**Background**

Households that cook outdoors at weekends want one charcoal barbecue that both grills and roasts. We need a free-standing covered charcoal grill for the terrace, sold flat-packed through garden and DIY stores. Buyers complain about lids that fall shut, ash that is awkward to remove and grills that are hard to put away.

**Goals**

- Cooking surface of at least 0.30 m², 700 to 900 mm above the ground, for 150 N of food spread over it.
- One charge of 2 kg of lump charcoal or 4 kg of briquettes. The fuel bed reaches about 540 °C.
- Air can be set by hand and keeps its setting. Closing everything puts the fire out.
- The temperature under the closed lid can be read from outside.
- Ash comes out without disturbing food or fuel.
- Room beside the fire for 100 N placed anywhere, and below it for a 150 N charcoal bag, 500 × 300 mm, laid flat.
- The lid needs at most 40 N at its handle and stays open by itself, also on a 10° slope.
- One adult can move the cold, emptied grill with at most 150 N of lift.

**Constraints**

- 30,000 grills a year, at a factory cost of at most €100 each, packed.
- Assembled at home with household tools.
- At most 40 kg.
- At most 1,400 mm wide in use. Put away, at most 1,150 mm wide and 750 mm deep.
- With its lid open and nothing on it, it must not tip on a 10° slope.
- It lives outdoors, in rain and sun.
- Handles and air controls must be usable with a bare hand while cooking.
- It must pass EN 1860-1.

**Design reasoning**

## What the fire, the hand and the slope ask for

The loads are 150 N on the grids, 40 N of fuel, 100 N at the side and 150 N below. Three further cases shape the frame: the lid thrown open, the grill lifted at one end, and a slope with the lid hanging back.

The firebox is 820 × 540 mm with its rim at 800. Two grids of 356 × 494 give 0.35 m², with their tops at 797. Shut, the grill is 679 deep from axle end to lid handle.

## Choices that set the layout

| Question | Taken | Rejected, and why |
|---|---|---|
| Metal | Painted mild steel | Stainless throughout: 36 kg at an assumed €3/kg is €108, over the whole cost limit |
| Firebox | Flat panels, screwed together | Welded box: 820 × 540 × 212 puts 94 litres of air in the carton |
| Lid skin | 0.8 mm | 1.0 mm adds 1.3 kg, so the lid drops harder, needs stronger springs and pulls the open grill further back |
| Moving | Two wheels, two feet, lift at one end | Four castors need no lift, but need brakes and catch in paving joints |
| Side shelf | Folds down | Fixed: 1,259 wide, over the 1,150 for storage. Removable: a loose piece to lose |
| Fuel height | Fixed | A crank adds a mechanism in the hottest place; the air controls already set the heat |

## Leading air through the fuel

The charcoal tray hangs by its flange on ledges folded into the long walls. Its bed lies 100 below the grid tops. At about 0.5 kg/l, 4 kg of briquettes lie some 30 deep, leaving 70 to the food.

Air enters the front wall below the tray's flange through 14 ports, 3,900 mm² in all. It rises through 48 slots in the bed and leaves by four windows in each lid end, 3,300 mm² in all. Sliders close the ports and discs close the windows.

Two springs press each shutter on its panel. Each gives 1.35 N/mm × 5.5 mm = 7.4 N, so friction holds the setting. Shoulder screws fix the spring length however hard they are tightened.

Ash falls into a pan 9 below the tray, which pulls out at the front under the fire.

## A lid that stays open by its own weight

The lid weighs about 82 N, centred 278 in front of its pins and 126 above them. At the handle bar, 630 from the pins, it needs 82 × 278 / 630 = 36 N. On a slope falling 10° to the front that becomes 82 × 296 / 631 = 38 N.

It opens 90° and passes its balance at about 66°, so it rests 24° beyond. Cheeks on the three lid leaves then butt against the wall leaves. A 10° slope still leaves 14°.

The open lid puts 82 × 126 / 3 = 3.4 N·m on each hinge, too much to leave to thin sheet alone. Channels of 2 mm steel behind each hinge spread it into the lid's top, and into the firebox's rim and floor.

## Keeping heat from legs and hands

The firebox ends are double: an inner wall, then a 45.5 mm gap holding the legs, then a cover. Shelf and cart handle mount on the outside. Mica washers separate both handles from the metal behind them. The inlet grips sit on thin stainless arms 68 long.

## A shelf that locks by its own load

Each arm sits on two pins, 38 apart. Its heel is slotted on the lower pin and a hook drops behind the upper one. A load of 100 N at the outer edge over one arm pulls the hook with 100 × 329.5 / 38 = 870 N, so load locks it. Lifting the shelf 13 frees it to swing down 99°, which leaves the grill about 1,015 wide.

## Rolling and standing

Side shelf, wheels and axle outweigh the cart handle. Even with the shelf folded they put the centre of mass about 25 off mid-width, towards the axle. The lift is then 353 N × 361 / 875 = 146 N.

The axle is 10 mm bar. At 400 N on a wheel, 24.5 from the middle of the leg's outer wall, it sees 9,800 / 98 = 100 MPa. Each wheel is two identical shells, so one mould shape serves both faces.

## Materials and processes for 30,000 a year

This volume pays for dies and moulds.

| Pieces | Material | Process | What it asks of the shape |
|---|---|---|---|
| Walls, covers, lid skin and caps, floor, side slats | DC01, 0.8 and 1.0; floor DX53D+AS, 0.6 | Die-blanked, folded, painted; slats powder coated | One gauge per piece, corner reliefs |
| Tray; ash pan | DC04EK, 1.0; DX53D+AS, 0.6 | Deep drawn; enamelled; painted | Round corners, holes punched after drawing |
| Hinge leaves, ribs, backings, brackets, shelf arms | DC01, 1.2 to 2 | Progressive die | Plain channels |
| Runners, long rails | DX53D+AS, 0.8; DC01, 1.2 | Roll formed | Constant section, no holes |
| Legs | S235 tube, 45 × 45 × 1 | Sawn, drilled, powder coated | Rivet nuts: 1 mm is one M6 thread |
| Lid and cart handles | S235 tube | Bent, powder coated | Straight ends |
| Grids | S235 rod, 4 and 6 | Resistance welded, enamelled | Bars cross on top of the frame |
| Shutters, pan front and pull | Stainless 304 | Stamped; bent tube | Generous bends |
| Wheels, feet | Polypropylene | Injection moulded | Even walls, draft |
| Axle; pins | S235; C10C | Turned; cold headed; zinc plated | Reliefs; small heads |

Bought parts are the thermometer, rivet nuts, blind rivets, shoulder screws, clips, washers, nuts and 54 M6 button-head screws. DX53D+AS and DC04EK aren't in the model yet, which lists DC01 for them.

## From carton to terrace

The factory welds and coats the lid, shelves, floor, grids and handles, and fits shutters and rivet nuts. The buyer then:

1. fits hinge leaves and backings to the rear wall, and joins floor, end walls and long walls;
2. adds legs, bottom shelf and end covers;
3. fits feet, axle and wheels;
4. adds brackets, cart handle and side shelf;
5. pins on the lid and fits its thermometer and handle;
6. slides in the ash pan, then lays in tray and grids.

## Check against the brief

| Target | Verdict |
|---|---|
| Cooking surface and height | Met: 0.35 m² against 0.30; 797 lies within 700 to 900 |
| 150 N of food, spread | Met: 5 N a bar, 5 × 488 / 8 / 6.3 = 48 MPa even without the cross rod; S235 keeps about 150 at 540 °C |
| Fuel charge | Room met: about 30 deep in a 90 tray, much the same for lump at 0.25 kg/l; enamel at 540 °C to be tested |
| Air control, fire goes out | To be tested: the bare steel rim leaks a little and may need a seal, and heat may slacken the damper springs |
| Temperature reading | Met: 50 to 400 °C gauge in the lid |
| Ash removal | To be tested: the pan slides out under a tray that stays put, if the hot bed sags less than the 9 between them |
| 100 N at the side | Not shown: slat 85 MPa, but the arm's 170 is above DC01's sure 140 and needs stronger steel, and the upper bracket screw pulls up to 100 × 351 / 50 = 700 N on a 1 mm leg wall, which must be tested |
| 150 N bag below | Not shown: about 140 MPa if only four slats carry it, which leaves DC01 nothing spare; they must be deeper |
| Lid lift; staying open | Met: 36 N, on the slope 38, against 40, and pin friction adds only about 0.1; open, it has 14° in hand on the slope |
| Lid that doesn't fall shut | Missed: let go short of its balance, it drops with up to 15 J |
| Lift to move | To be tested: about 146 N, close to the limit and resting on an estimated centre of mass |
| Cost | Not costed; painted mild steel, flat panels and shared pieces serve it, but parts, work and carton must be added up against €100 |
| Household tools | Met: 4 mm hex key, 10 and 13 mm spanners, pliers for the clips |
| Mass | Met: 36 kg against 40 |
| Width in use; stored size | Met: 1,259 against 1,400; about 1,015 × 679 against 1,150 × 750 |
| 10° slope, lid open | To be tested: estimated 14°, from 186 to the tipping edge at a height of about 745 |
| Outdoor life, bare-hand use, EN 1860-1 | To be tested |

These weak spots stay open:

- Short of its balance only the hand holds the lid. Dropped shut, it lands steel on steel with 82 N × 0.18 m = 15 J. Before release its hinges need springs that carry most of its weight near shut, which the model below still lacks. Shut, the lid turns about its pins with 82 N × 0.278 m = 23 N·m. Still to be worked out are the springs' share of that, their wire and coils, their hold on lid and wall, and how they bear the heat there. They must go slack before the balance at 66°, so that they don't throw the lid back harder. Then a drop from just short of its balance has to be tried.
- Let go backwards at its balance, it lands with 2.2 J. I expect the sheet round the top rear leg screws to yield slightly and the open lid to lean a little further. The stops need a buffer, or that sheet a stiffener.
- Charcoal left in adds up to 39 × 386 / 875 = 17 N to the lift, which takes it past 150 N; the manual must say to empty it first.
- A heavy object standing on one bottom slat will bend it; size the deeper slats for that too.
- Some air slips past the tray's ends, where room is left for expansion; a trial fire must show if it needs a baffle.
- The side shelf must be lifted near its brackets; lifting the outer edge does not free it. It needs a mark there.

design.py (build123d, millimetres) builds the pieces and their assembly, and ends with product, the parts list, where each made piece names the folder of its shop programs. Its other words: bodies: what moves as one, the first standing still; joins: how the copies of a body hold; joints: a tree, each at 0 in the pose drawn; stops: copies that meet at the end of a range; order: each copy with the way it comes from, and how far; show: about six seconds of the product at work; carries: the load of its use; yearly: how many are made in a year; spec: the ratings, loads, sizes and flows of such a product. Part 1 of 2:

FILE: design.py
"""Charcoal cart grill of folded sheet steel."""
from math import radians, tan

from build123d import *


# Sheet and fasteners
LIGHT, THIN, SHEET, STOUT, THICK = 0.6, 0.8, 1.0, 1.2, 2.0
BEND_R, RELIEF = 1, 2.5
CHEEK = THICK + BEND_R + 1                              # where the flat of a 2 mm channel's side begins
THREAD, SCREW_HOLE, NUT_H = 6, 7, 7.3                   # every screw is M6
SHORT_SCREW, LONG_SCREW = 12, 14                        # the long one goes through 2 mm sheet
RIVET_D, RIVET_HEAD, RIVET_L = 9, 0.5, 11               # M6 thin-head rivet nuts
RIVET_HOLE = RIVET_D + 0.2                              # with room for the coat
PIN_D, PIN_HOLE, PIN_L, PIN_GRIP = 6, 6.4, 34, 30.7
PIN_HEAD_D, PIN_HEAD_H, PIN_CHAMFER = 10, 2, 0.5
GROOVE_D, GROOVE_W = 5, 0.75                            # for a DIN 6799 clip
WAVE_T = 0.5                                            # DIN 137 washers under the lid handle's screws
MICA_D, MICA_T = 18, 1.5                                # heat breaks under the handles

# Legs and firebox; a drop is measured down from the rim
WIDTH, DEPTH, RIM = 820, 540, 800
WALL_H, EAR_H, EAR_W = 140, 212, 51
RIM_W, SILL_W, LIP = 20, 15, 12                         # flanges
LEDGE_DROP, LEDGE_W = 14, 13                            # step that carries the grids
LEG, LEG_R, LEG_DROP, WHEEL_LEG_END = 45, 2, 2.5, 54
LEG_X = WIDTH / 2 - THIN - RIVET_HEAD - LEG / 2
LEG_Y = DEPTH / 2 - SHEET - RIVET_HEAD - LEG / 2
END_X = LEG_X - LEG / 2
EAR_DROPS, CORNER_X, CORNER_DROPS = (12, 106, 200), 333, (40, 100)
MOUNT_DROPS = (28, 78)                                  # screws of brackets and cart handle
LOW_DROP, LOW_YS = EAR_DROPS[-1], (-200, 0, 200)

# Floor, ash pan, charcoal tray and grids
FLOOR_H, FLOOR_SCREW_H, FLOOR_YS = 5, 12, (-150, 150)
FLOOR_Z = RIM - WALL_H + SHEET + FLOOR_H
RUNNER_L, RUNNER_FOOT, RUNNER_PLAY = 528, 36, 2
PAN_W, PAN_L, PAN_H, PAN_FLANGE, PAN_CORNER, PAN_R = 624, 490, 20, 14, 25, 3
PAN_Z, PAN_Y = FLOOR_Z + THIN, (DEPTH - PAN_L) / 2 - RUNNER_PLAY
FRONT_W, FRONT_H, FRONT_LIP = 644, 36, 8
PULL_TUBE, PULL_OUT, PULL_IN, PULL_RIVETS = 13, 70, 115, (12, 62)
PULL_SPAN = PAN_W - 2 * PAN_FLANGE + PULL_TUBE
PAN_HOLES = [(DEPTH / 2 - PULL_IN + along - PAN_Y, -PULL_TUBE / 2) for along in PULL_RIVETS]
BLIND_D, BLIND_HOLE = 4, 4.2                            # ISO 15983 blind rivets, with room for the coat
TRAY_W, TRAY_MOUTH, TRAY_H, TRAY_SLOPE, TRAY_R = 714, (636, 454, 60), 90, 10, 6
TRAY_SLOT, TRAY_PITCH, TRAY_SLOTS, TRAY_GRIP = (50, 8), (72, 62), (8, 6), (100, 20)
TRAY_BEAD, TRAY_BEAD_H, TRAY_BEAD_SLOPE = (370, 34), 6, 55
GRID_W, GRID_D, GRID_GAP = 356, 494, 3
FRAME_D, FRAME_R, FRAME_GAP = 6, 12, 0.2
BAR_D, BAR_PITCH, BARS = 4, 22, 15

# Lid
LID_H, LID_R = 200, 20
LID_RIM, LID_LIP = 30, 10                               # its rim lies flat on the firebox's and is turned up inside
LID_TUBE, LID_SPAN, LID_REACH, LID_BEND, LID_HANDLE_Z = 13, 265, 75, 45, 65
TUBE_WALL, INSERT_L, INSERT_HEAD = 1.5, 14, 1
INSERT_D = LID_TUBE - 2 * TUBE_WALL - 0.1
GAUGE_Y, BEZEL_D, CASE_D, DIAL_D = 94, 72, 56, 49
CASE_H, DIAL_Z, POINTER_Z, GLASS_T = 15, 8, 10, 2
GAUGE_THREAD, GAUGE_BOSS, STEM_L = 10, 16, 60           # M10 boss
POINTER_ANGLE, SCALE_START, SCALE_ARC, TICKS = 38, 20, 280, 29

# Dampers: lid vents and air inlets. Two springs of 7.5 N press each on its panel; DIN 923 shoulder screws set their length
DAMPER_T, SHOULDER_D, SHOULDER_L, SHOULDER_THREAD, GUIDE_HOLE = 1.5, 8, 8, 9, 8.4
SHIM_T, SPRING_WIRE, SPRING_D, SPRING_COILS, SPRING_FREE = 0.5, 0.8, 10.4, 3, 11.5
SPRING_L = SHOULDER_L - DAMPER_T - SHIM_T
GRIP_D, GRIP_L, GRIP_IN, GRIP_GROOVES, GRIP_PITCH = 11, 18, 13, 4, 3
TAB_R, TAB_W, TAB_L, TAB_ANGLE = 68, 7, 28, 50
VENT_R, VENT_TURN, TRACK_R = 53, 45, 45
WINDOWS, WINDOW_R, WINDOW_ARC = 4, (14, 38), 38
PORTS, PORT_W, PORT_H, PORT_PITCH = 7, 12, 24, 28
SLIDER_X, SLIDER_DROP, SLIDER_H, SLIDER_ENDS, SLIDER_ARM = 150, 80, 34, (-124, 148), 68
GUIDE_X, SLIDER_TRAVEL = 113, PORT_PITCH / 2

# Hinges
HINGE_XS, HINGE_DROPS, HINGE_OUT = (-208, 0, 208), (25, 50), 12
CLEVIS_W, TONGUE_W = 30, 24                             # outer and inner channel of hinges and shelf pivots
LEAF_L, LEAF_WEB, LEAF_TOE, LEAF_TAB, LEAF_TAB_ANGLE, EYE_R = 62, 7, 11, 14, 45, 7.5
STOP_DROP, STRUT_ANGLE, LID_SWING = 15, 25, 90
RIB_W, RIB_H, RIB_INSET, RIB_TONGUE = 36, 12, 4, 40     # channels behind hinges and lid handle

# Side shelf; "out" is measured from the end cover
SIDE_REACH, SIDE_SLATS, SIDE_SLAT_W, SIDE_SLAT_H, SIDE_PITCH = 351, 4, 53, 18, 80
ARM_DROP, ARM_H, ROOT_W, NICK_R = 21, 42, 36, 5
BRACKET_OUT, BRACKET_DROPS, BRACKET_WEB = 37, (6, 103), 90
PIN_OUT, LOCK_DROP, PIVOT_DROP, HANG_HOLE = 21.5, 41, 79, (93, 17)
SHELF_LIFT, HOOK_L, HOOK_RAMP, HEEL_R, HEEL_L = 13, 9.5, 35, 8, 19
SHELF_SWING = 98.9                                      # folded, the arms' tips lie against the legs

# Cart handle, bottom shelf, wheels and feet
CART_TUBE, CART_REACH, CART_BEND = 19, 75, 40
RACK_X, RACK_Z, RACK_SCREW_Z = END_X - RIVET_HEAD, 250, 234
END_RAIL, LONG_RAIL, RAIL_Y = 30, 24, 235
RACK_SLATS, RACK_SLAT_W, RACK_SLAT_H, RACK_PITCH = 9, 22, 6, 69
WHEEL_R, WHEEL_W, TYRE_R, TYRE_ROUND, HUB_R = 80, 36, 68, 7, 15
FACE_Z, BEAD_R, BEAD_H = 15, (61, 66.5), 0.6
WHEEL_WALL, DRAFT, WHEEL_BORE = 2.5, 0.3, (10.3, 10.7)
HUB_GAP, PEG_R, PEG_D, PEG_L = 1, 58, 3.5, 4
POCKETS, POCKET_R, POCKET_ARC, POCKET_DRAFT = 6, (17, 53), 30, 5
EYELETS, EYELET_R, EYELET_D, WHEEL_ANGLES = 3, 34, 11, (44, 0)
AXLE_D, AXLE_HOLE, AXLE_THREAD, AXLE_END, AXLE_RELIEF = 10, 10.4, 8, 13, (6.2, 1.5)
SPACER_D, SPACER_L, WASHER_T, END_PLAY = 14, 6, 1.6, 1
WHEEL_Y = LEG_Y + LEG / 2 + SPACER_L + WHEEL_W / 2
AXLE_SHOULDER = WHEEL_Y + WHEEL_W / 2 + END_PLAY
FOOT_W, COLLAR_W, FOOT_STEPS = 70, 50, (8, 38, 48)
FOOT_WALL, FOOT_CORE, DRAIN_D = 2.2, 29, 8
BARB, BARB_W, BARB_Z, CATCH_Z = 0.8, 4, 10.2, 14        # barbs of a foot, and the holes of its leg

BOTH = (-1, 1)
ON_BASE = (Align.CENTER, Align.CENTER, Align.MIN)
HANGING = (Align.CENTER, Align.MAX)


# ---- Features that several pieces share

def folded(t, *corners, radii=None):
    """Section of a sheet that lies to the left of a line of corners; radii are the inside ones."""
    points = [Vector(corner) for corner in corners]
    with BuildSketch() as section:
        with BuildLine():
            Polyline(*points)
            offset(amount=t, side=Side.LEFT, kind=Kind.INTERSECTION)
        make_face()
        for a, b, c, radius in zip(points, points[1:], points[2:], radii or [BEND_R] * len(points)):
            near, far = section.vertices().sort_by_distance(b)[:2]
            inside, outside = (far, near) if (b - a).cross(c - b).Z > 0 else (near, far)
            for corner, r in ((inside, radius), (outside, radius + t)):
                fillet(section.vertices().sort_by_distance(corner)[0], r)
    return section.sketch


def channel(t, width, height):
    """Section of a U that stands on its back."""
    return folded(t, (-width / 2, height), (-width / 2, 0), (width / 2, 0), (width / 2, height))


def flange(t, start, end, *corners):
    """Folds a relieved flange from the plate on XY that lies left of an edge; corners are (outward, upward)."""
    edge = Vector(end) - Vector(start)
    with Locations(Plane(Vector(start) + edge / 2, x_dir=edge, z_dir=(0, 0, 1))):
        Box(edge.length + 2 * RELIEF, 2 * RELIEF, t, align=ON_BASE, mode=Mode.SUBTRACT)
    across = Plane(end, x_dir=edge.cross(Vector(0, 0, 1)), z_dir=-edge)
    extrude(across * folded(t, (-RELIEF, 0), (0, 0), *corners, radii=[max(BEND_R, t)] * len(corners)), edge.length, dir=-edge)


def sector(inner, outer, arc, corner):
    """Part of a ring about +x, with rounded corners."""
    with BuildSketch() as part:
        Circle(outer)
        Circle(inner, mode=Mode.SUBTRACT)
        spread = outer * tan(radians(arc / 2))
        Polygon((0, 0), (outer, -spread), (outer, spread), align=None, mode=Mode.INTERSECT)
        fillet(part.vertices().filter_by(lambda v: abs(v.Y) > 0.1), corner)
    return part.sketch


def folded_box(t, width, depth, height, ends=None):
    """Open box of one sheet; ends gives the flanges at +x and -x another section."""
    x, y = width / 2, depth / 2
    with BuildPart() as box:
        Box(width, depth, t, align=ON_BASE)
        for s in BOTH:
            flange(t, (s * x, -s * (y - RELIEF)), (s * x, s * (y - RELIEF)), *(ends or [(0, height)]))
            flange(t, (s * (x - RELIEF), s * y), (-s * (x - RELIEF), s * y), (0, height))
    return box.part


def drawn(t, outline, mouth, depth, slope, radius, beads=None):
    """A pan drawn from one sheet, hanging from its flange at z = 0; outline and mouth are (width, length, corner radius)."""
    with BuildPart() as pan:
        with BuildSketch():
            RectangleRounded(*mouth)
        extrude(amount=-depth, taper=slope)
        fillet(pan.edges().group_by(Axis.Z)[0], radius + t)
        if beads:
            add(beads, mode=Mode.SUBTRACT)
            fillet(pan.faces().sort_by(Axis.Z)[0].inner_wires().edges(), radius)
        with BuildSketch():
            RectangleRounded(*outline)
        extrude(amount=depth)
        fillet(pan.faces().filter_by_position(Axis.Z, 0, 0)[0].inner_wires().edges(), radius)
        offset(amount=-t, openings=pan.faces().filter_by(lambda f: f.center().Z > t))
    return pan.part


def strip(section, length):
    """A section run along x, to both sides of the origin."""
    with BuildPart() as part:
        with BuildSketch(Plane.YZ):
            add(section)
        extrude(amount=length / 2, both=True)
    return part.part


def rib(end, tongue):
    """A stiffening channel on XY up to x = end; its back runs on as a tongue with the given side view."""
    with BuildPart() as part:
        with Locations(((RIB_INSET + end) / 2, 0)):
            add(strip(channel(THICK, RIB_W, RIB_H), end - RIB_INSET))
        fillet(part.edges().filter_by(Axis.Y).group_by(Axis.Z)[-1], 3)
        extrude(Plane.XZ * tongue, RIB_W / 2 - CHEEK, both=True)
    return part.part


def rod(diameter, length):
    with BuildPart() as part:
        Cylinder(diameter / 2, length)
    return part.part


def ring(bore, outside, height):
    with BuildPart() as part:
        Cylinder(outside / 2, height, align=ON_BASE)
        Hole(bore / 2)
    return part.part


def turned(*outline):
    """A round piece from its (radius, z) outline."""
    with BuildPart() as part:
        with BuildSketch(Plane.XZ):
            Polygon(*outline, align=None)
        revolve()
    return part.part


def tube_handle(diameter, span, reach, radius, wall=TUBE_WALL):
    with BuildPart() as handle:
        with BuildLine(Plane.XZ):
            FilletPolyline((-span / 2, 0), (-span / 2, reach), (span / 2, reach), (span / 2, 0), radius=radius)
        with BuildSketch(), Locations((-span / 2, 0)):
            Circle(diameter / 2)
            Circle(diameter / 2 - wall, mode=Mode.SUBTRACT)
        sweep()
    return handle.part


# ---- Firebox: panels lie on XY with the rim at y = 0 and their flanges toward +z

def long_wall():
    half, between = WIDTH / 2 - THIN, WIDTH / 2 - THIN - EAR_W
    with BuildPart() as wall:
        with BuildSketch() as plate:
            Rectangle(2 * half, EAR_H, align=HANGING)
            with Locations((0, -WALL_H)):
                Rectangle(2 * between, EAR_H, align=HANGING, mode=Mode.SUBTRACT)
            fillet(plate.vertices().group_by(Axis.Y)[0], 2)
            for x, drops in ((LEG_X, EAR_DROPS), (CORNER_X, CORNER_DROPS)):
                with Locations([(s * x, -drop) for s in BOTH for drop in drops]):
                    Circle(SCREW_HOLE / 2, mode=Mode.SUBTRACT)
        extrude(amount=SHEET)
        flange(SHEET, (RELIEF - between, -WALL_H), (between - RELIEF, -WALL_H), (0, SILL_W))
        flange(SHEET, (half, 0), (-half, 0), (0, RIM_W), (-LEDGE_DROP, RIM_W), (-LEDGE_DROP, RIM_W + LEDGE_W))
        with Locations([(s * half, 0, RIM_W - RELIEF) for s in BOTH]):  # the ledge stops short of the legs
            Box(2 * (half - END_X + RELIEF), 4 * LEDGE_DROP, RIM_W, align=ON_BASE, mode=Mode.SUBTRACT)
    return wall.part


def make_rear_wall():
    with BuildPart() as wall:
        add(long_wall())
        with Locations([(x, -drop) for x in HINGE_XS for drop in HINGE_DROPS]):
            Hole(SCREW_HOLE / 2, SHEET * 2)
    return wall.part


def ports():
    with BuildSketch() as row, GridLocations(PORT_PITCH, 0, PORTS, 1):
        RectangleRounded(PORT_W, PORT_H, 3)
    return row.sketch


def make_front_wall():
    # Like the rear wall, with the air inlets and an opening for the ash pan that is smaller than its runners
    with BuildPart() as wall:
        add(long_wall())
        with BuildSketch():
            with Locations((0, PAN_Z + PAN_H + RUNNER_PLAY - 0.5 - RIM)):
                RectangleRounded(PAN_W + RUNNER_PLAY, PAN_H + RUNNER_PLAY, 1, align=HANGING)
            with Locations([(s * SLIDER_X, -SLIDER_DROP) for s in BOTH]):
                add(ports())
                with GridLocations(2 * GUIDE_X, 0, 2, 1):
                    Circle(PIN_HOLE / 2)
        extrude(amount=SHEET, mode=Mode.SUBTRACT)
    return wall.part


def make_end_wall():
    half, bottom, reach = DEPTH / 2 - SHEET, FLOOR_Z + RELIEF - RIM, END_X - CORNER_X
    with BuildPart() as wall:
        with BuildSketch():
            with Locations((0, -LEG_DROP)):
                Rectangle(2 * half, EAR_H - LEG_DROP, align=HANGING)
            with Locations([(y, -LOW_DROP) for y in LOW_YS], [(y, FLOOR_Z + FLOOR_SCREW_H - RIM) for y in FLOOR_YS]):
                Circle(SCREW_HOLE / 2, mode=Mode.SUBTRACT)
        extrude(amount=THIN)
        flange(THIN, (half, bottom), (half, -RIM_W), (0, reach + LIP))
        flange(THIN, (-half, -RIM_W), (-half, bottom), (0, reach + LIP))
        with Locations(Plane.YZ), Locations([(-drop, reach) for drop in CORNER_DROPS]):
            Hole(SCREW_HOLE / 2)
    return wall.part


def make_end_cover():
    # Outer skin of the double end wall: it hooks over the wall's top and is screwed to its foot
    top, low = DEPTH / 2 - RIM_W + 2, LEG_Y - LEG / 2 - 1.5
    over, inward = WIDTH / 2 - END_X + 2 * THIN + 1, WIDTH / 2 - END_X - RIVET_HEAD
    with BuildPart() as cover:
        with BuildSketch():
            with Locations((0, -RELIEF)):
                RectangleRounded(DEPTH, EAR_H - RELIEF, 2, align=HANGING)
            with Locations([(s * LEG_Y, -drop) for s in BOTH for drop in (*MOUNT_DROPS, LOW_DROP)]):
                Circle(SCREW_HOLE / 2, mode=Mode.SUBTRACT)
        extrude(amount=THIN)
        flange(THIN, (top, 0), (-top, 0), (0, over), (-LIP, over))
        flange(THIN, (-low, -EAR_H), (low, -EAR_H), (0, inward), (-2 * LIP, inward))
        with Locations([(y, -LOW_DROP, inward) for y in LOW_YS]):
            Hole(RIVET_HOLE / 2, THIN * 2)
    return cover.part


def make_floor():
    # Its long flanges stand on the walls' sills, its end flanges rise to their screws
    length, depth = 2 * (END_X - THIN - LIGHT), DEPTH - 2 * (SHEET + THICK)
    with BuildPart() as floor:
        add(folded_box(LIGHT, length, depth, FLOOR_H, ends=[(0, -2 * FLOOR_SCREW_H)]))
        with Locations(Plane.YZ), Locations([(y, -FLOOR_SCREW_H) for y in FLOOR_YS]):
            Hole(SCREW_HOLE / 2)
    return floor.part


def make_runner():
    # The ash pan slides on its foot; its top keeps the pan from tipping
    top = THIN + PAN_H + RUNNER_PLAY
    return strip(folded(THIN, (-SILL_W, top), (0, top), (0, THIN), (-RUNNER_FOOT, THIN)), RUNNER_L)


def pan_form(trim=0):
    outline = (PAN_W + 2 * trim, PAN_L + 2 * trim, PAN_CORNER + PAN_FLANGE)
    return drawn(LIGHT, outline, (PAN_W - 2 * PAN_FLANGE, PAN_L - 2 * PAN_FLANGE, PAN_CORNER), PAN_H - LIGHT, 0, PAN_R)


def make_ash_pan():
    # A drawer with closed corners; their rounding leads it into the wall
    with BuildPart() as pan:
        add(pan_form())
        with Locations(Plane.YZ), Locations(PAN_HOLES):
            Hole(BLIND_HOLE / 2)
    return pan.part


def make_pan_pull():
    # Its legs are riveted along the pan's sides and carry its moment; thin bright stainless keeps the bar cool
    with BuildPart() as pull:
        add(tube_handle(PULL_TUBE, PULL_SPAN, PULL_IN + PULL_OUT, LID_BEND, SHEET))
        with Locations(Plane.YZ), Locations([(0, along) for along in PULL_RIVETS]):
            Hole(BLIND_HOLE / 2)
    return pull.part


def make_pan_front():
    # Sits on the pull's legs, clear of the hot pan, and shuts the wall's opening
    with BuildPart() as front:
        add(strip(channel(THIN, FRONT_H, FRONT_LIP), FRONT_W))
        fillet(front.edges().filter_by(Axis.Y).group_by(Axis.Z)[-1], 3)
        with GridLocations(PULL_SPAN, 0, 2, 1):
            Hole(PULL_TUBE / 2 + 0.2)
    return front.part


def make_inlet_slider():
    # Its guide slots end at open and at shut; its long thin arm keeps the grip cool
    (tail, head), half = SLIDER_ENDS, SLIDER_H / 2
    with BuildPart() as slider:
        with BuildSketch(Plane.XZ):
            add(folded(DAMPER_T, (tail, 0), (head, 0), (head, SLIDER_ARM), radii=[DAMPER_T]))
        extrude(amount=half, both=True)
        with BuildSketch(Plane.YZ) as arm:
            Polygon((0, 0), (half, 0), (half, RIM_W / 2), (TAB_W / 2, SLIDER_ARM - GRIP_L), (TAB_W / 2, SLIDER_ARM), (0, SLIDER_ARM),
                    align=None)
            mirror(about=Plane.YZ)
            fillet(arm.vertices().filter_by(lambda v: v.Y > 0), 1.5)
        extrude(amount=head, both=True, mode=Mode.INTERSECT)
        fillet(slider.edges().filter_by(Axis.Z).group_by(Axis.X)[0], 3)
        with BuildSketch():
            add(ports())
            with Locations([(s * GUIDE_X + SLIDER_TRAVEL / 2, 0) for s in BOTH]):
                SlotOverall(SLIDER_TRAVEL + SHOULDER_D, GUIDE_HOLE)
        extrude(amount=DAMPER_T, mode=Mode.SUBTRACT)
    return slider.part


def tray_form(trim=0):
    # Beads between the rows of slots stiffen the bed, and make it bow away from the ash pan when hot
    with BuildPart() as beads:
        with BuildSketch(Plane.XY.offset(-TRAY_H)), GridLocations(TRAY_PITCH[0], 0, TRAY_SLOTS[0] - 1, 1):
            SlotOverall(*TRAY_BEAD, rotation=90)
        extrude(amount=TRAY_BEAD_H, taper=TRAY_BEAD_SLOPE)
        fillet(beads.edges().group_by(Axis.Z)[-1], TRAY_R)
    return drawn(SHEET, (TRAY_W + 2 * trim, GRID_D + 2 * trim, FRAME_R), TRAY_MOUTH, TRAY_H, TRAY_SLOPE, TRAY_R, beads.part)


def tray_openings():
    with BuildSketch() as openings:
        with GridLocations(*TRAY_PITCH, *TRAY_SLOTS):
            SlotOverall(*TRAY_SLOT, rotation=90)
        with GridLocations((TRAY_W + TRAY_MOUTH[0]) / 2 + TRAY_R / 2, 0, 2, 1):
            SlotOverall(*TRAY_GRIP, rotation=90)
    return openings.sketch


def make_charcoal_tray():
    # Its flange fills the step of the ledges, which locates it and sends the air up through the fuel
    with BuildPart() as tray:
        add(tray_form())
        extrude(tray_openings(), TRAY_H, both=True, mode=Mode.SUBTRACT)
    return tray.part


def make_grid_frame():
    # One rod, butt welded in the middle of a long side
    x, y, seam = (GRID_W - FRAME_D) / 2, (GRID_D - FRAME_D) / 2, FRAME_GAP / 2
    with BuildPart() as frame:
        with BuildLine():
            FilletPolyline((x, seam), (x, y), (-x, y), (-x, -y), (x, -y), (x, -seam), radius=FRAME_R)
        with BuildSketch(Plane((x, seam, 0), z_dir=(0, 1, 0))):
            Circle(FRAME_D / 2)
        sweep()
    return frame.part


def make_grid_rod():
    # Spans the frame under the bars
    return rod(FRAME_D, GRID_W - 2 * FRAME_D)


def make_grid_bar():
    # Lies on top of frame and rod
    return rod(BAR_D, GRID_D)

# ---- Lid: drawn shut, about the middle of its rim

def make_lid_skin():
    y, inner, round_r = DEPTH / 2, DEPTH / 2 - LID_RIM, LID_R - THIN
    side = [(inner, LID_LIP), (inner, 0), (y, 0), (y, LID_H)]
    with BuildPart() as skin:
        add(strip(folded(THIN, *side, *[(-u, z) for u, z in reversed(side)],
                         radii=[BEND_R, BEND_R, round_r, round_r, BEND_R, BEND_R]), WIDTH))
        with GridLocations(WIDTH, 0, 2, 1):  # the lips stop short of the caps
            Box(2 * RELIEF, 2 * (inner + RELIEF), LID_LIP, align=ON_BASE, mode=Mode.SUBTRACT)
        with Locations((0, GAUGE_Y, LID_H)):
            Hole(GAUGE_THREAD / 2 + 0.25)
        with Locations(Plane.XZ.offset(-y)), Locations([(s * LID_SPAN / 2, LID_HANDLE_Z) for s in BOTH]):
            Hole(SCREW_HOLE / 2, THIN * 2)
    return skin.part


def make_lid_cap():
    # Fits either end of the lid, so it has a hole for the stop screw of each
    x, y, inset, play = DEPTH / 2 - THIN, LID_H - THIN, LID_R + 2, 0.2
    with BuildPart() as cap:
        with BuildSketch() as plate:
            with Locations((0, y - play)):
                Rectangle(2 * (x - play), y - play - RELIEF, align=HANGING)
            fillet(plate.vertices().group_by(Axis.Y)[-1], LID_R - 1)
            with Locations((0, LID_H / 2)):
                Circle(PIN_HOLE / 2, mode=Mode.SUBTRACT)
                with PolarLocations(0, WINDOWS):
                    add(sector(*WINDOW_R, WINDOW_ARC, 2), mode=Mode.SUBTRACT)
                with PolarLocations(TRACK_R, 2, -VENT_TURN / 2, 180 + VENT_TURN, endpoint=True):
                    Circle(PIN_HOLE / 2, mode=Mode.SUBTRACT)
        extrude(amount=THIN)
        flange(THIN, (LID_RIM - x, 0), (x - LID_RIM, 0), (0, RIM_W))
        flange(THIN, (x, RELIEF), (x, y - inset), (0, SILL_W))
        flange(THIN, (x - inset, y), (inset - x, y), (0, SILL_W))
        flange(THIN, (-x, y - inset), (-x, RELIEF), (0, SILL_W))
    return cap.part


def make_lid_rib():
    # Takes a hinge's or the handle's moment off the skin, from the rim round to the top; the hole is the handle's
    end, top = LID_H - LID_R - RIB_INSET, LID_H - THIN
    with BuildPart() as part:
        add(rib(end, folded(THICK, (end, 0), (top, 0), (top, RIB_TONGUE), radii=[LID_R - THICK])))
        fillet(part.edges().filter_by(Axis.X).group_by(Axis.Z)[-1], 3)
        with Locations((LID_HANDLE_Z, 0)):
            Hole(SCREW_HOLE / 2)
    return part.part


def make_vent_shutter():
    # Behind the tab, a disc whose curved slot ends on a stop screw at open and at shut
    with BuildLine() as track:
        CenterArc((0, 0), TRACK_R, 180 - VENT_TURN / 2, VENT_TURN)
    with BuildPart() as shutter:
        with BuildSketch() as disc:
            Circle(VENT_R)
            Rectangle(TAB_R, TAB_W, align=(Align.MIN, Align.CENTER))
            fillet(disc.vertices().filter_by(lambda v: 0 < v.X < VENT_R), 2)
            Circle(GUIDE_HOLE / 2, mode=Mode.SUBTRACT)
            SlotArc(track.edge(), GUIDE_HOLE, mode=Mode.SUBTRACT)
            with PolarLocations(0, WINDOWS, VENT_TURN):
                add(sector(*WINDOW_R, WINDOW_ARC, 2), mode=Mode.SUBTRACT)
        extrude(amount=DAMPER_T)
        flange(DAMPER_T, (TAB_R, -TAB_W / 2), (TAB_R, TAB_W / 2), Vector(TAB_L, 0).rotate(Axis.Z, TAB_ANGLE))
        fillet(shutter.edges().filter_by(lambda e: e.length < 3).sort_by(Axis.Z)[-2:], 1.5)
    return shutter.part


def grip_pocket(depth):
    return Box(depth, TAB_W - 0.4, DAMPER_T, align=(Align.MAX, Align.CENTER, Align.CENTER))


def make_damper_grip():
    # A ribbed sleeve along x, stretched over the end of a damper's tab
    with BuildPart() as grip:
        with BuildSketch() as section, Locations((GRIP_L / 2 - GRIP_IN, GRIP_D / 2)):
            Rectangle(GRIP_L, GRIP_D / 2, align=HANGING)
            fillet(section.vertices().group_by(Axis.Y)[-1], 2)
            with GridLocations(GRIP_PITCH, 0, GRIP_GROOVES, 1):
                Circle(0.6, mode=Mode.SUBTRACT)
        revolve(axis=Axis.X)
        add(grip_pocket(GRIP_IN), mode=Mode.SUBTRACT)
    return grip.part


def make_damper_spring():
    # As fitted
    return ring(SPRING_D - 2 * SPRING_WIRE, SPRING_D, SPRING_L)


def make_lid_handle():
    return tube_handle(LID_TUBE, LID_SPAN, LID_REACH, LID_BEND)


def make_handle_insert():
    # Tapped M6 and brazed into the tube's end
    bore, body, head = THREAD / 2, INSERT_D / 2, LID_TUBE / 2
    return turned((bore, 0), (head, 0), (head, INSERT_HEAD), (body, INSERT_HEAD),
                  (body, INSERT_L - 0.5), (body - 0.5, INSERT_L), (bore, INSERT_L))


# ---- Hinges and side shelf: channels along x, trimmed to their side view

def make_wall_leaf():
    # Hangs from its pin at x = 0 toward +x, with its back on the wall
    end, top = LEAF_L - CHEEK, HINGE_OUT + EYE_R
    with BuildPart() as leaf:
        add(strip(channel(THICK, CLEVIS_W, top), 2 * LEAF_L))
        with BuildSketch(Plane.XZ) as side:
            Polygon((LEAF_WEB, 0), (end, 0), (end, LEAF_TOE), (EYE_R, top), (-EYE_R, top), (-EYE_R, CHEEK), (LEAF_WEB, CHEEK),
                    align=None)
            fillet(side.vertices().group_by(Axis.X)[0], EYE_R - 0.5)
            fillet(side.vertices().group_by(Axis.X)[-1].sort_by(Axis.Y)[-1], 3)
            with Locations((0, HINGE_OUT)):
                Circle(PIN_HOLE / 2, mode=Mode.SUBTRACT)
        extrude(amount=CLEVIS_W, both=True, mode=Mode.INTERSECT)
        with BuildSketch(Plane.XZ):
            add(folded(THICK, (end, 0), (LEAF_L, 0), Vector(LEAF_L, 0) + Vector(LEAF_TAB, 0).rotate(Axis.Z, LEAF_TAB_ANGLE)))
        extrude(amount=TONGUE_W / 2 - 1, both=True)
        fillet(leaf.edges().filter_by(lambda e: e.length < 3).sort_by(Axis.X)[-2:], 2)
        with Locations([(drop, 0) for drop in HINGE_DROPS]):
            Hole(SCREW_HOLE / 2)
    return leaf.part


def make_hinge_backing():
    # Inside the rear wall; x is the drop. It leads a hinge's moment up to the rim and down to the floor's flange
    end = RIM - FLOOR_Z - 1
    with BuildSketch() as tongue, Locations((end, 0)):
        Rectangle(WALL_H - RELIEF - end, THICK, align=Align.MIN)
    with BuildPart() as backing:
        add(rib(end, tongue.sketch))
        fillet(backing.edges().filter_by(Axis.Z).group_by(Axis.X)[-1], 2)
        with Locations([(drop, 0) for drop in HINGE_DROPS]):
            Hole(SCREW_HOLE / 2)
    return backing.part


def make_lid_leaf():
    # Drawn open about its pin, the wall toward +x. Its cheeks carry the lid; its back is the strut that stops it
    stop = Vector(HINGE_OUT - THICK, -STOP_DROP)
    heel = Vector(stop.X - (HINGE_OUT + STOP_DROP) / tan(radians(STRUT_ANGLE)), HINGE_OUT)
    back = Vector(0, -CHEEK).rotate(Axis.Z, -STRUT_ANGLE)
    with BuildPart() as leaf:
        with Locations(Location(((stop + back).X, 0, (stop + back).Y), (0, STRUT_ANGLE, 0))):
            add(strip(channel(THICK, TONGUE_W, LEAF_L), 3 * LEAF_L))
        with BuildSketch(Plane.XZ) as side:
            Polygon(stop + 2 * back, stop, (stop.X, HINGE_OUT), heel, heel + 2 * back, align=None)
            fillet(side.vertices().sort_by_distance((stop.X, HINGE_OUT))[0], 14)
            Circle(PIN_HOLE / 2, mode=Mode.SUBTRACT)
        extrude(amount=TONGUE_W, both=True, mode=Mode.INTERSECT)
    return leaf.part


def make_shelf_bracket():
    # x is the drop, z the way out from the end cover
    (top, bottom), neck = BRACKET_DROPS, CHEEK + THICK
    with BuildPart() as bracket:
        add(strip(channel(THICK, CLEVIS_W, BRACKET_OUT), 2 * bottom))
        with BuildSketch(Plane.XZ) as side:
            Polygon((top, 0), (BRACKET_WEB, 0), (BRACKET_WEB, neck), (bottom, neck), (bottom, BRACKET_OUT), (top, BRACKET_OUT),
                    align=None)
            fillet(side.vertices().filter_by(lambda v: v.X == bottom or v.Y == BRACKET_OUT), 4)
            with Locations((LOCK_DROP, PIN_OUT), (PIVOT_DROP, PIN_OUT), HANG_HOLE):
                Circle(PIN_HOLE / 2, mode=Mode.SUBTRACT)
        extrude(amount=CLEVIS_W, both=True, mode=Mode.INTERSECT)
        with Locations([(drop, 0) for drop in MOUNT_DROPS]):
            Hole(SCREW_HOLE / 2)
    return bracket.part


def make_shelf_arm():
    # x is the way out from the end cover, z the depth below the arm's back. Its heel is slotted on the lower pin and swings
    # clear of the bracket's back; a hook at its root rides up a ramp over the upper pin and drops behind it
    root, neck, r = PIN_OUT - ROOT_W / 2, PIN_OUT + ROOT_W / 2, PIN_HOLE / 2
    lock, pivot = LOCK_DROP - ARM_DROP, PIVOT_DROP - ARM_DROP
    tip, mouth, heel = Vector(PIN_OUT - r, lock + HOOK_L), lock + SHELF_LIFT + PIN_HOLE, pivot + HEEL_L - HEEL_R
    with BuildPart() as arm:
        add(strip(channel(STOUT, TONGUE_W, heel + HEEL_R), 2 * SIDE_REACH))
        with BuildSketch(Plane.XZ) as side:
            Polygon((root, 0), (SIDE_REACH, 0), (SIDE_REACH, ARM_H), (neck, ARM_H), (neck, ARM_H + NICK_R), (PIN_OUT + HEEL_R, heel),
                    (PIN_OUT - HEEL_R, heel), (PIN_OUT - HEEL_R, mouth), (PIN_OUT + r, mouth), (PIN_OUT + r, lock), (tip.X, lock), tip,
                    (root, tip.Y - (tip.X - root) * tan(radians(HOOK_RAMP))), align=None)
            fillet(side.vertices().filter_by(lambda v: lock + 0.1 < v.Y < heel - 1 and abs(v.X - neck) > 0.1), 0.8)
            with Locations((PIN_OUT, heel)):
                Circle(HEEL_R)
            with Locations((neck + NICK_R, ARM_H)):
                Circle(NICK_R, mode=Mode.SUBTRACT)
            with Locations((PIN_OUT, lock)):
                Circle(r, mode=Mode.SUBTRACT)
            with Locations((PIN_OUT, pivot + SHELF_LIFT / 2)):
                SlotOverall(SHELF_LIFT + PIN_D, PIN_HOLE, rotation=90, mode=Mode.SUBTRACT)
        extrude(amount=TONGUE_W, both=True, mode=Mode.INTERSECT)
    return arm.part


def make_side_slat():
    return folded_box(THIN, 2 * LEG_Y + TONGUE_W, SIDE_SLAT_W, SIDE_SLAT_H)


def pin_outline():
    r, head, c = PIN_D / 2, PIN_HEAD_D / 2, PIN_CHAMFER
    return [(0, -PIN_L), (r - c, -PIN_L), (r, c - PIN_L), (r, 0),
            (head, 0), (head, PIN_HEAD_H - c), (head - c, PIN_HEAD_H), (0, PIN_HEAD_H)]


def make_pin():
    # Headed pin of hinges and shelf brackets, grooved for its clip
    with BuildPart() as pin:
        add(turned(*pin_outline()))
        with Locations((0, 0, -PIN_GRIP - GROOVE_W)):
            add(ring(GROOVE_D, PIN_HEAD_D, GROOVE_W), mode=Mode.SUBTRACT)
    return pin.part


# ---- Cart

def leg(bottom):
    """Its top is at z = 0 and its outer face toward +x; holes through y let it stand at front or rear."""
    outer = [(0, LEG_DROP - drop, LEG / 2) for drop in (*MOUNT_DROPS, LOW_DROP)]
    with BuildPart() as tube:
        with BuildSketch():
            RectangleRounded(LEG, LEG, LEG_R)
            RectangleRounded(LEG - 2 * SHEET, LEG - 2 * SHEET, LEG_R - SHEET, mode=Mode.SUBTRACT)
        extrude(amount=bottom + LEG_DROP - RIM)
        with Locations(Plane.XZ), Locations([(0, LEG_DROP - drop) for drop in EAR_DROPS]):
            Hole(RIVET_HOLE / 2)
        with Locations(Plane.YZ), Locations(outer, (0, RACK_SCREW_Z + LEG_DROP - RIM, -LEG / 2)):
            Hole(RIVET_HOLE / 2, SHEET * 2)
    return tube.part


def make_foot_leg():
    with BuildPart() as tube:
        add(leg(FOOT_WALL))
        with Locations((0, 0, CATCH_Z + LEG_DROP - RIM)), Locations(Plane.XZ, Plane.YZ):
            Hole(RIVET_HOLE / 2)
    return tube.part


def make_wheel_leg():
    with BuildPart() as tube:
        add(leg(WHEEL_LEG_END))
        with Locations(Plane.XZ), Locations((0, WHEEL_R + LEG_DROP - RIM)):
            Hole(AXLE_HOLE / 2)
    return tube.part


def make_end_rail():
    with BuildPart() as rail:
        add(strip(folded(STOUT, (0, END_RAIL), (0, 0), (END_RAIL, 0)), 2 * (LEG_Y - RELIEF) + LEG))
        fillet(rail.edges().filter_by(Axis.Z).group_by(Axis.Y)[-1], 4)
        fillet(rail.edges().filter_by(Axis.Y).group_by(Axis.Z)[-1], 4)
        with Locations(Plane.XZ), Locations([(s * LEG_Y, RACK_Z - RACK_SCREW_Z) for s in BOTH]):
            Hole(SCREW_HOLE / 2)
    return rail.part


def make_long_rail():
    return strip(folded(STOUT, (0, LONG_RAIL), (0, 0), (LONG_RAIL, 0)), 2 * (RACK_X - RELIEF))


def make_rack_slat():
    return strip(channel(THIN, RACK_SLAT_W, RACK_SLAT_H), 2 * (RAIL_Y - RELIEF))


def make_cart_handle():
    return tube_handle(CART_TUBE, 2 * LEG_Y, CART_REACH, CART_BEND)


def make_handle_plate():
    # Foot of the cart handle; the middle hole vents the tube
    pitch = MOUNT_DROPS[1] - MOUNT_DROPS[0]
    with BuildPart() as plate:
        with BuildSketch():
            SlotCenterToCenter(pitch, CLEVIS_W)
            with GridLocations(pitch / 2, 0, 3, 1):
                Circle(SCREW_HOLE / 2, mode=Mode.SUBTRACT)
        extrude(amount=THICK)
    return plate.part


def make_wheel_half():
    # The wheel is alike on both faces: two shells, lined up by pegs and spot welded through the pocket floors.
    # Their hubs stop short of each other and take no weld, so the bore stays as moulded
    w, side, (bead_in, bead_out) = WHEEL_WALL, WHEEL_W / 2, BEAD_R
    (bore, mouth), peg, skin = (d / 2 for d in WHEEL_BORE), PEG_D / 2, FACE_Z - w
    inward = Plane((0, 0, FACE_Z), x_dir=(1, 0, 0), z_dir=(0, 0, -1))
    with BuildSketch() as pockets, PolarLocations(0, POCKETS):
        add(sector(*POCKET_R, POCKET_ARC, 2))
    with BuildPart() as coring:
        with BuildSketch(Plane.XZ) as hollow:
            Polygon((mouth + w - DRAFT, 0), (WHEEL_R - w, 0), (WHEEL_R - w - DRAFT, side - w), (TYRE_R + w, side - w),
                    (TYRE_R + w - 1, skin), (HUB_R - 3, skin), (HUB_R - 4, side - w), (mouth + w, side - w), align=None)
            fillet(hollow.vertices().filter_by(lambda v: v.Y > 0 and v.X < WHEEL_R - 2 * w), 1)
            fillet(hollow.vertices().sort_by_distance((WHEEL_R, side))[0], TYRE_ROUND - w)
        revolve()
        with BuildSketch(inward):
            offset(pockets.sketch, amount=w)
        extrude(amount=FACE_Z, taper=POCKET_DRAFT, mode=Mode.SUBTRACT)
        fillet(coring.edges(Select.LAST).filter_by_position(Axis.Z, skin - 0.1, FACE_Z), 0.8)
    with BuildPart() as half:
        with BuildSketch(Plane.XZ) as section:
            Polygon((mouth, 0), (WHEEL_R, 0), (WHEEL_R - DRAFT, side), (TYRE_R + 1, side), (TYRE_R, FACE_Z), (bead_out, FACE_Z),
                    (bead_out - BEAD_H, FACE_Z + BEAD_H), (bead_in + BEAD_H, FACE_Z + BEAD_H), (bead_in, FACE_Z),
                    (HUB_R, FACE_Z), (HUB_R - 3, side), (bore, side), align=None)
            fillet(section.vertices().sort_by_distance((WHEEL_R, side))[0], TYRE_ROUND)
        revolve()
        add(coring.part, mode=Mode.SUBTRACT)
        with BuildSketch(inward):
            add(pockets.sketch)
        extrude(amount=skin, taper=POCKET_DRAFT, mode=Mode.SUBTRACT)
        fillet(half.edges(Select.LAST).group_by(Axis.Z)[0], 0.8)
        with PolarLocations(EYELET_R, EYELETS):
            Hole(EYELET_D / 2)
        Cylinder(mouth + w + 0.5, HUB_GAP, mode=Mode.SUBTRACT)
        with PolarLocations(PEG_R, 2, 180 / POCKETS):
            add(turned((0, -PEG_L), (peg - DRAFT, -PEG_L), (peg, 0), (peg + DRAFT / 2, skin), (0, skin)))
        with PolarLocations(PEG_R, 2, -180 / POCKETS):
            add(turned((peg + 0.1, 0), (peg + w / 2, 0), (peg + w / 2 + DRAFT / 2, skin), (peg + 0.1 - DRAFT / 2, skin)))
    return half.part


def make_axle():
    # M8 ends behind thread reliefs; the nuts tighten against its shoulders
    r, s, tip, (neck, relief) = AXLE_THREAD / 2, AXLE_SHOULDER, AXLE_SHOULDER + AXLE_END, AXLE_RELIEF
    end = [(AXLE_D / 2, s - 0.3), (AXLE_D / 2 - 0.3, s), (neck / 2, s), (neck / 2, s + relief),
           (r, s + relief), (r, tip - 1), (r - 1, tip), (0, tip)]
    return turned(*end, *[(radius, -z) for radius, z in reversed(end)])


def make_spacer():
    # Keeps the wheel off its leg
    return ring(SPACER_D - 2 * TUBE_WALL, SPACER_D, SPACER_L)


def square_loft(*levels):
    """A solid through rounded squares, each (z, size, corner radius)."""
    with BuildPart() as part:
        for z, size, radius in levels:
            with BuildSketch(Plane.XY.offset(z)):
                RectangleRounded(size, size, radius)
        loft(ruled=True)
    return part.part


def barb_windows():
    """The room under a foot's barbs. It opens through the sole, and leans most where the mould shuts on itself."""
    with BuildPart() as windows:
        for z, out, lean in ((0, 0.35, 0.8), (BARB_Z, 0.25, 0)):
            with BuildSketch(Plane.XY.offset(z)), Locations((LEG / 2 + out, 0)):
                Rectangle(3 + lean, BARB_W + 0.2 + 2 * lean, align=(Align.MAX, Align.CENTER))
        loft(ruled=True)
        mirror(about=Plane.YZ)
    return windows.part


def make_foot():
    # A flared shoe, cored from below; its socket drains, and two barbs in it snap into the leg
    (base, flare, top), w, root, tip = FOOT_STEPS, FOOT_WALL, LEG / 2 + 0.5, LEG / 2 - BARB
    sole, collar = FOOT_W - 0.4, COLLAR_W - 0.4  # drafted
    with BuildPart() as foot:
        add(square_loft((0, FOOT_W, 6), (base, sole, 6), (flare, COLLAR_W, 5), (top, collar, 5)))
        add(square_loft((0, FOOT_W - 2 * w, 4), (base, sole - 2 * w, 4), (FOOT_CORE, collar + 2, 4)), mode=Mode.SUBTRACT)
        add(square_loft((0, LEG + 3.4, 3.5), (FOOT_CORE, LEG + 4, 3.5)))
        fillet(foot.edges().filter_by_position(Axis.Z, FOOT_CORE - 0.1, FOOT_CORE + 0.1), 0.6)
        add(square_loft((w, LEG + 0.3, LEG_R), (top, LEG + 1.2, LEG_R)), mode=Mode.SUBTRACT)
        with BuildSketch(Plane.XZ):
            Polygon((root, BARB_Z), (root, BARB_Z + 6), (tip, BARB_Z + 1), (tip, BARB_Z), align=None)
            mirror(about=Plane.YZ)
        extrude(amount=BARB_W / 2, both=True)
        add(barb_windows(), mode=Mode.SUBTRACT)
        Hole(DRAIN_D / 2)
    return foot.part


# ---- Bought parts

def make_screw(length):
    with BuildPart() as screw:
        with BuildSketch(Plane.XZ):
            with BuildLine():
                Polyline((2.2, 3.3), (0, 3.3), (0, -length), (2.4, -length), (THREAD / 2, 0.6 - length),
                         (THREAD / 2, 0), (5.25, 0), (5.25, 0.5))
                RadiusArc((5.25, 0.5), (2.2, 3.3), -5.6)
            make_face()
        revolve()
        with BuildSketch(Plane.XY.offset(3.3)):
            RegularPolygon(2, 6, major_radius=False)
        extrude(amount=-2.1, mode=Mode.SUBTRACT)
    return screw.part


def make_shoulder_screw():
    # DIN 923; its shoulder bears on the panel at z = 0
    top, tip = SHOULDER_L + 3.1, -SHOULDER_THREAD
    with BuildPart() as screw:
        add(turned((0, tip), (2.4, tip), (THREAD / 2, tip + 0.6), (THREAD / 2, 0), (SHOULDER_D / 2, 0), (SHOULDER_D / 2, SHOULDER_L),
                   (6.5, SHOULDER_L), (6.5, top - 1), (5.5, top), (0, top)))
        with Locations((0, 0, top)):
            Box(13, 1.6, 3.2, mode=Mode.SUBTRACT)
    return screw.part


def make_blind_rivet():
    # As set, with its head inside the pan and its bulge inside the pull's tube
    body, back = BLIND_D / 2, -LIGHT - SHEET - 0.75
    return turned((1, 1.2), (2.5, 1.2), (4, 0.3), (4, 0), (body, 0), (body, back), (2.8, back), (2.8, back - 2), (1, back - 3))


def hex_nut(bore, flats, height, *collar):
    """A hexagon with a round collar, which is given by its outer (radius, z) corners."""
    with BuildPart() as nut:
        with BuildSketch():
            RegularPolygon(flats / 2, 6, major_radius=False)
        extrude(amount=height)
        add(turned((0, collar[0][1]), *collar, (0, collar[-1][1])))
        Hole(bore / 2)
    return nut.part


def make_flange_nut():
    return hex_nut(THREAD, 10, NUT_H, (7.1, 0), (7.1, 1.1), (5, 2))


def make_axle_nut():
    return hex_nut(AXLE_THREAD, 13, 6.8, (6.1, 6.8), (5.2, 9.2))


def make_wing_nut():
    with BuildPart() as nut:
        Cone(10, 8, 13, align=ON_BASE)
        with BuildSketch(Plane.XZ):
            Polygon((7, 4), (25, 22), (17, 26), (7, 13), align=None)
            mirror(about=Plane.YZ)
        extrude(amount=2, both=True)
        Hole(GAUGE_THREAD / 2)
    return nut.part


def make_rivet_nut():
    # As set, with the top of its head at z = 0 and its bulge behind the sheet
    body, back = RIVET_D / 2, -RIVET_HEAD - SHEET
    return turned((3.5, 0), (5.5, 0), (5.5, -RIVET_HEAD), (body, -RIVET_HEAD), (body, back), (5.5, back), (5.5, back - 1.5),
                  (body, back - 1.5), (body, -RIVET_L), (THREAD / 2, -RIVET_L), (THREAD / 2, -3), (3.5, -3))

def make_clip():
    with BuildPart() as clip:
        add(ring(GROOVE_D, 11, 0.7))
        Box(11, 4.1, 2, align=(Align.MIN, Align.CENTER, Align.CENTER), mode=Mode.SUBTRACT)
    return clip.part


def make_gauge_case():
    bezel, case, dial, boss = BEZEL_D / 2, CASE_D / 2, DIAL_D / 2, GAUGE_THREAD / 2
    return turned((0, -STEM_L), (2, 3 - STEM_L), (2, -GAUGE_BOSS), (boss, -GAUGE_BOSS), (boss, 0), (bezel, 0), (bezel, 1.5),
                  (case + 1, CASE_H - 5), (case, CASE_H - 5), (case, CASE_H - 1.5), (case - 1.5, CASE_H), (dial, CASE_H),
                  (dial, DIAL_Z), (0.8, DIAL_Z), (0.8, 0), (0, 0))


def make_gauge_dial():
    # An outer scale with every fourth tick long, and a coarser inner scale
    scales = ((DIAL_D / 2 - 3, TICKS, 3), (DIAL_D / 2 - 3, TICKS // 4 + 1, 6), (DIAL_D / 4, TICKS // 2 + 1, 2.5))
    with BuildPart() as dial:
        add(ring(3, DIAL_D, THIN))
        with BuildSketch(Plane.XY.offset(THIN)):
            for radius, count, length in scales:
                with PolarLocations(radius, count, SCALE_START, -SCALE_ARC, endpoint=True):
                    Rectangle(length, 0.9, align=(Align.MAX, Align.CENTER))
        extrude(amount=-0.3, mode=Mode.SUBTRACT)
    return dial.part


def make_gauge_pointer():
    with BuildPart() as pointer:
        with BuildSketch():
            Circle(2.5)
            Polygon((-6, -1.6), (18, -0.4), (18, 0.4), (-6, 1.6), align=None)
        extrude(amount=0.6)
        Cylinder(0.75, POINTER_Z, align=(Align.CENTER, Align.CENTER, Align.MAX))
    return pointer.part


# ---- Places

FRONT, LEFT, REAR, RIGHT = 0, 90, 180, 270
FLIP = Rot(0, 180, 0)


def upright(side, distance, height=RIM):
    """A panel stood up on one side, with its outer face that far from the middle."""
    return Rot(0, 0, side) * Location((0, distance, height), (90, 0, 0))


def seats(panels, x, drops):
    """Places at +x and -x on the panels' outer faces, with z pointing out."""
    return [panel * Pos(s * x, -drop) * FLIP for panel in panels for s in BOTH for drop in drops]


def lifted(places, height, turn=Location()):
    return [place * Pos(0, 0, height) * turn for place in places]


LONG_WALLS = [upright(side, DEPTH / 2) for side in (REAR, FRONT)]
END_WALLS = [upright(side, END_X) for side in (LEFT, RIGHT)]
COVERS = [upright(side, WIDTH / 2) for side in (LEFT, RIGHT)]
EAR_SEATS = seats(LONG_WALLS, LEG_X, EAR_DROPS)
CORNER_SEATS = seats(LONG_WALLS, CORNER_X, CORNER_DROPS)
COVER_SEATS = seats(COVERS, LEG_Y, [LOW_DROP])
LOW_SEATS = [wall * Pos(y, -LOW_DROP, THIN) for wall in END_WALLS for y in LOW_YS]
FLOOR_SEATS = [wall * Pos(y, FLOOR_Z + FLOOR_SCREW_H - RIM) * FLIP for wall in END_WALLS for y in FLOOR_YS]

RUNNERS = [Location((s * (PAN_W / 2 + RUNNER_PLAY), 0, FLOOR_Z), (0, 0, -s * 90)) for s in BOTH]
PAN = Pos(0, PAN_Y, PAN_Z + PAN_H - LIGHT)
PAN_FRONT = PAN * Location((0, DEPTH / 2 - PAN_Y, -PULL_TUBE / 2), (-90, 0, 0))
PULL_SEATS = [PAN * Location((s * (PAN_W / 2 - PAN_FLANGE - LIGHT), y, z), (0, -s * 90, 0)) for s in BOTH for y, z in PAN_HOLES]
SLIDERS = [Plane((s * SLIDER_X, DEPTH / 2, RIM - SLIDER_DROP), (s, 0, 0), (0, 1, 0)).location for s in BOTH]
GUIDE_SEATS = [slider * Pos(s * GUIDE_X, 0) for slider in SLIDERS for s in BOTH]
TRAY = Pos(0, 0, RIM - LEDGE_DROP)
GRIDS = [TRAY * Pos(s * (GRID_W + GRID_GAP) / 2, 0, SHEET + FRAME_D / 2) for s in BOTH]
BAR_SEATS = [grid * place for grid in GRIDS for place in GridLocations(BAR_PITCH, 0, BARS, 1)]

HINGE = Vector(0, -DEPTH / 2 - HINGE_OUT, RIM)
WALL_LEAVES = [Plane((x, -DEPTH / 2, HINGE.Z), (0, 0, -1), (0, -1, 0)).location for x in HINGE_XS]
BACKINGS = [LONG_WALLS[0] * Location((-x, 0, SHEET), (0, 0, -90)) for x in HINGE_XS]
HINGE_SEATS = [leaf * Pos(drop, 0, THICK) for leaf in WALL_LEAVES for drop in HINGE_DROPS]
HINGE_PINS = [Location(HINGE + Vector(x - CLEVIS_W / 2, 0, 0), (0, -90, 0)) for x in HINGE_XS]
LID = Location(HINGE, (LID_SWING, 0, 0)) * Pos(0, DEPTH / 2 + HINGE_OUT)
LID_RIBS = [LID * upright(side, DEPTH / 2 - THIN, 0) * Location((x, 0, 0), (0, 0, 90))
            for side, xs in ((REAR, HINGE_XS), (FRONT, (-LID_SPAN / 2, LID_SPAN / 2))) for x in xs]
CAPS = [LID * upright(side, WIDTH / 2, 0) for side in (LEFT, RIGHT)]
VENTS = [cap * Pos(0, LID_H / 2) * FLIP * Rot(0, 0, 90 - s * VENT_TURN) for cap, s in zip(CAPS, BOTH)]
VENT_SEATS = VENTS + [vent * Rot(0, 0, -s * VENT_TURN / 2) * Pos(-TRACK_R, 0) for vent, s in zip(VENTS, BOTH)]
GRIPS = [*[vent * Location((TAB_R, 0, 0), (0, -TAB_ANGLE, 0)) * Pos(TAB_L, 0, DAMPER_T / 2) for vent in VENTS],
         *[slider * Location((SLIDER_ENDS[1] - DAMPER_T / 2, 0, SLIDER_ARM), (0, -90, 0)) for slider in SLIDERS]]
GAUGE = LID * Pos(0, GAUGE_Y, LID_H)
LID_HANDLE = LID * Location((0, DEPTH / 2, LID_HANDLE_Z), (-90, 0, 0))
HANDLE_SEATS = [LID_HANDLE * Pos(s * LID_SPAN / 2, 0) for s in BOTH]
RIB_SEATS = lifted(HANDLE_SEATS, -THIN - THICK, FLIP)

BRACKETS = [Plane((-WIDTH / 2, s * LEG_Y, RIM), (0, 0, -1), (-1, 0, 0)).location for s in BOTH]
BRACKET_SEATS, PLATE_SEATS = (seats([cover], LEG_Y, MOUNT_DROPS) for cover in COVERS)
MOUNT_SEATS = lifted(BRACKET_SEATS, THICK) + lifted(PLATE_SEATS, MICA_T + THICK)
SHELF_PINS = [Location((-WIDTH / 2 - PIN_OUT, s * (LEG_Y + CLEVIS_W / 2), RIM - drop), (-s * 90, 0, 0))
              for s in BOTH for drop in (LOCK_DROP, PIVOT_DROP)]
SIDE_SEATS = [Pos(SIDE_SLAT_W / 2 + n * SIDE_PITCH - WIDTH / 2 - SIDE_REACH, 0, RIM - ARM_DROP) for n in range(SIDE_SLATS)]
CART_HANDLE = COVERS[1] * Pos(0, -sum(MOUNT_DROPS) / 2, -MICA_T) * FLIP
RACK_SEATS = [wall * Pos(s * LEG_Y, RACK_SCREW_Z - RIM, RIVET_HEAD + STOUT) for wall in END_WALLS for s in BOTH]
SLAT_SEATS = lifted(GridLocations(RACK_PITCH, 0, RACK_SLATS, 1), RACK_Z - 2 * STOUT, Rot(180, 0, 90))
WHEELS = [Location((-LEG_X, s * WHEEL_Y, WHEEL_R), (-s * 90, 0, angle)) for s, angle in zip(BOTH, WHEEL_ANGLES)]
AXLE_SEATS = lifted(WHEELS, AXLE_SHOULDER - WHEEL_Y)
LEG_NUTS = lifted(EAR_SEATS, -SHEET) + lifted(BRACKET_SEATS + PLATE_SEATS + COVER_SEATS, -THIN) + lifted(RACK_SEATS, -STOUT)
LEG_NUTS.sort(key=lambda place: (place.position.X > 0, place.position.Y > 0))  # leg by leg

if __name__ == "__main__":
    screw, long_screw, nut, rivet_nut = make_screw(SHORT_SCREW), make_screw(LONG_SCREW), make_flange_nut(), make_rivet_nut()
    wave_washer, mica_washer, axle_washer = ring(6.4, 12, WAVE_T), ring(6.4, MICA_D, MICA_T), ring(8.4, 16, WASHER_T)
    pin, clip, backing, lid_rib = make_pin(), make_clip(), make_hinge_backing(), make_lid_rib()
    wheel_leg, foot_leg, end_wall, cover = make_wheel_leg(), make_foot_leg(), make_end_wall(), make_end_cover()
    runner, slider, blind_rivet = make_runner(), make_inlet_slider(), make_blind_rivet()
    shoulder_screw, shim, spring, grip = make_shoulder_screw(), ring(8.1, 14, SHIM_T), make_damper_spring(), make_damper_grip()
    frame, grid_rod, bar = make_grid_frame(), make_grid_rod(), make_grid_bar()
    wall_leaf, lid_leaf, cap, shutter = make_wall_leaf(), make_lid_leaf(), make_lid_cap(), make_vent_shutter()
    insert, bracket, arm, side_slat = make_handle_insert(), make_shelf_bracket(), make_shelf_arm(), make_side_slat()
    plate, end_rail, long_rail, rack_slat = make_handle_plate(), make_end_rail(), make_long_rail(), make_rack_slat()
    foot, wheel_half, spacer, axle_nut = make_foot(), make_wheel_half(), make_spacer(), make_axle_nut()
    assembly = Compound(children=[
        *[Location((-LEG_X, s * LEG_Y, RIM - LEG_DROP), (0, 0, 180)) * wheel_leg for s in BOTH],  # Wheel leg
        *[Location((LEG_X, s * LEG_Y, RIM - LEG_DROP)) * foot_leg for s in BOTH],  # Foot leg
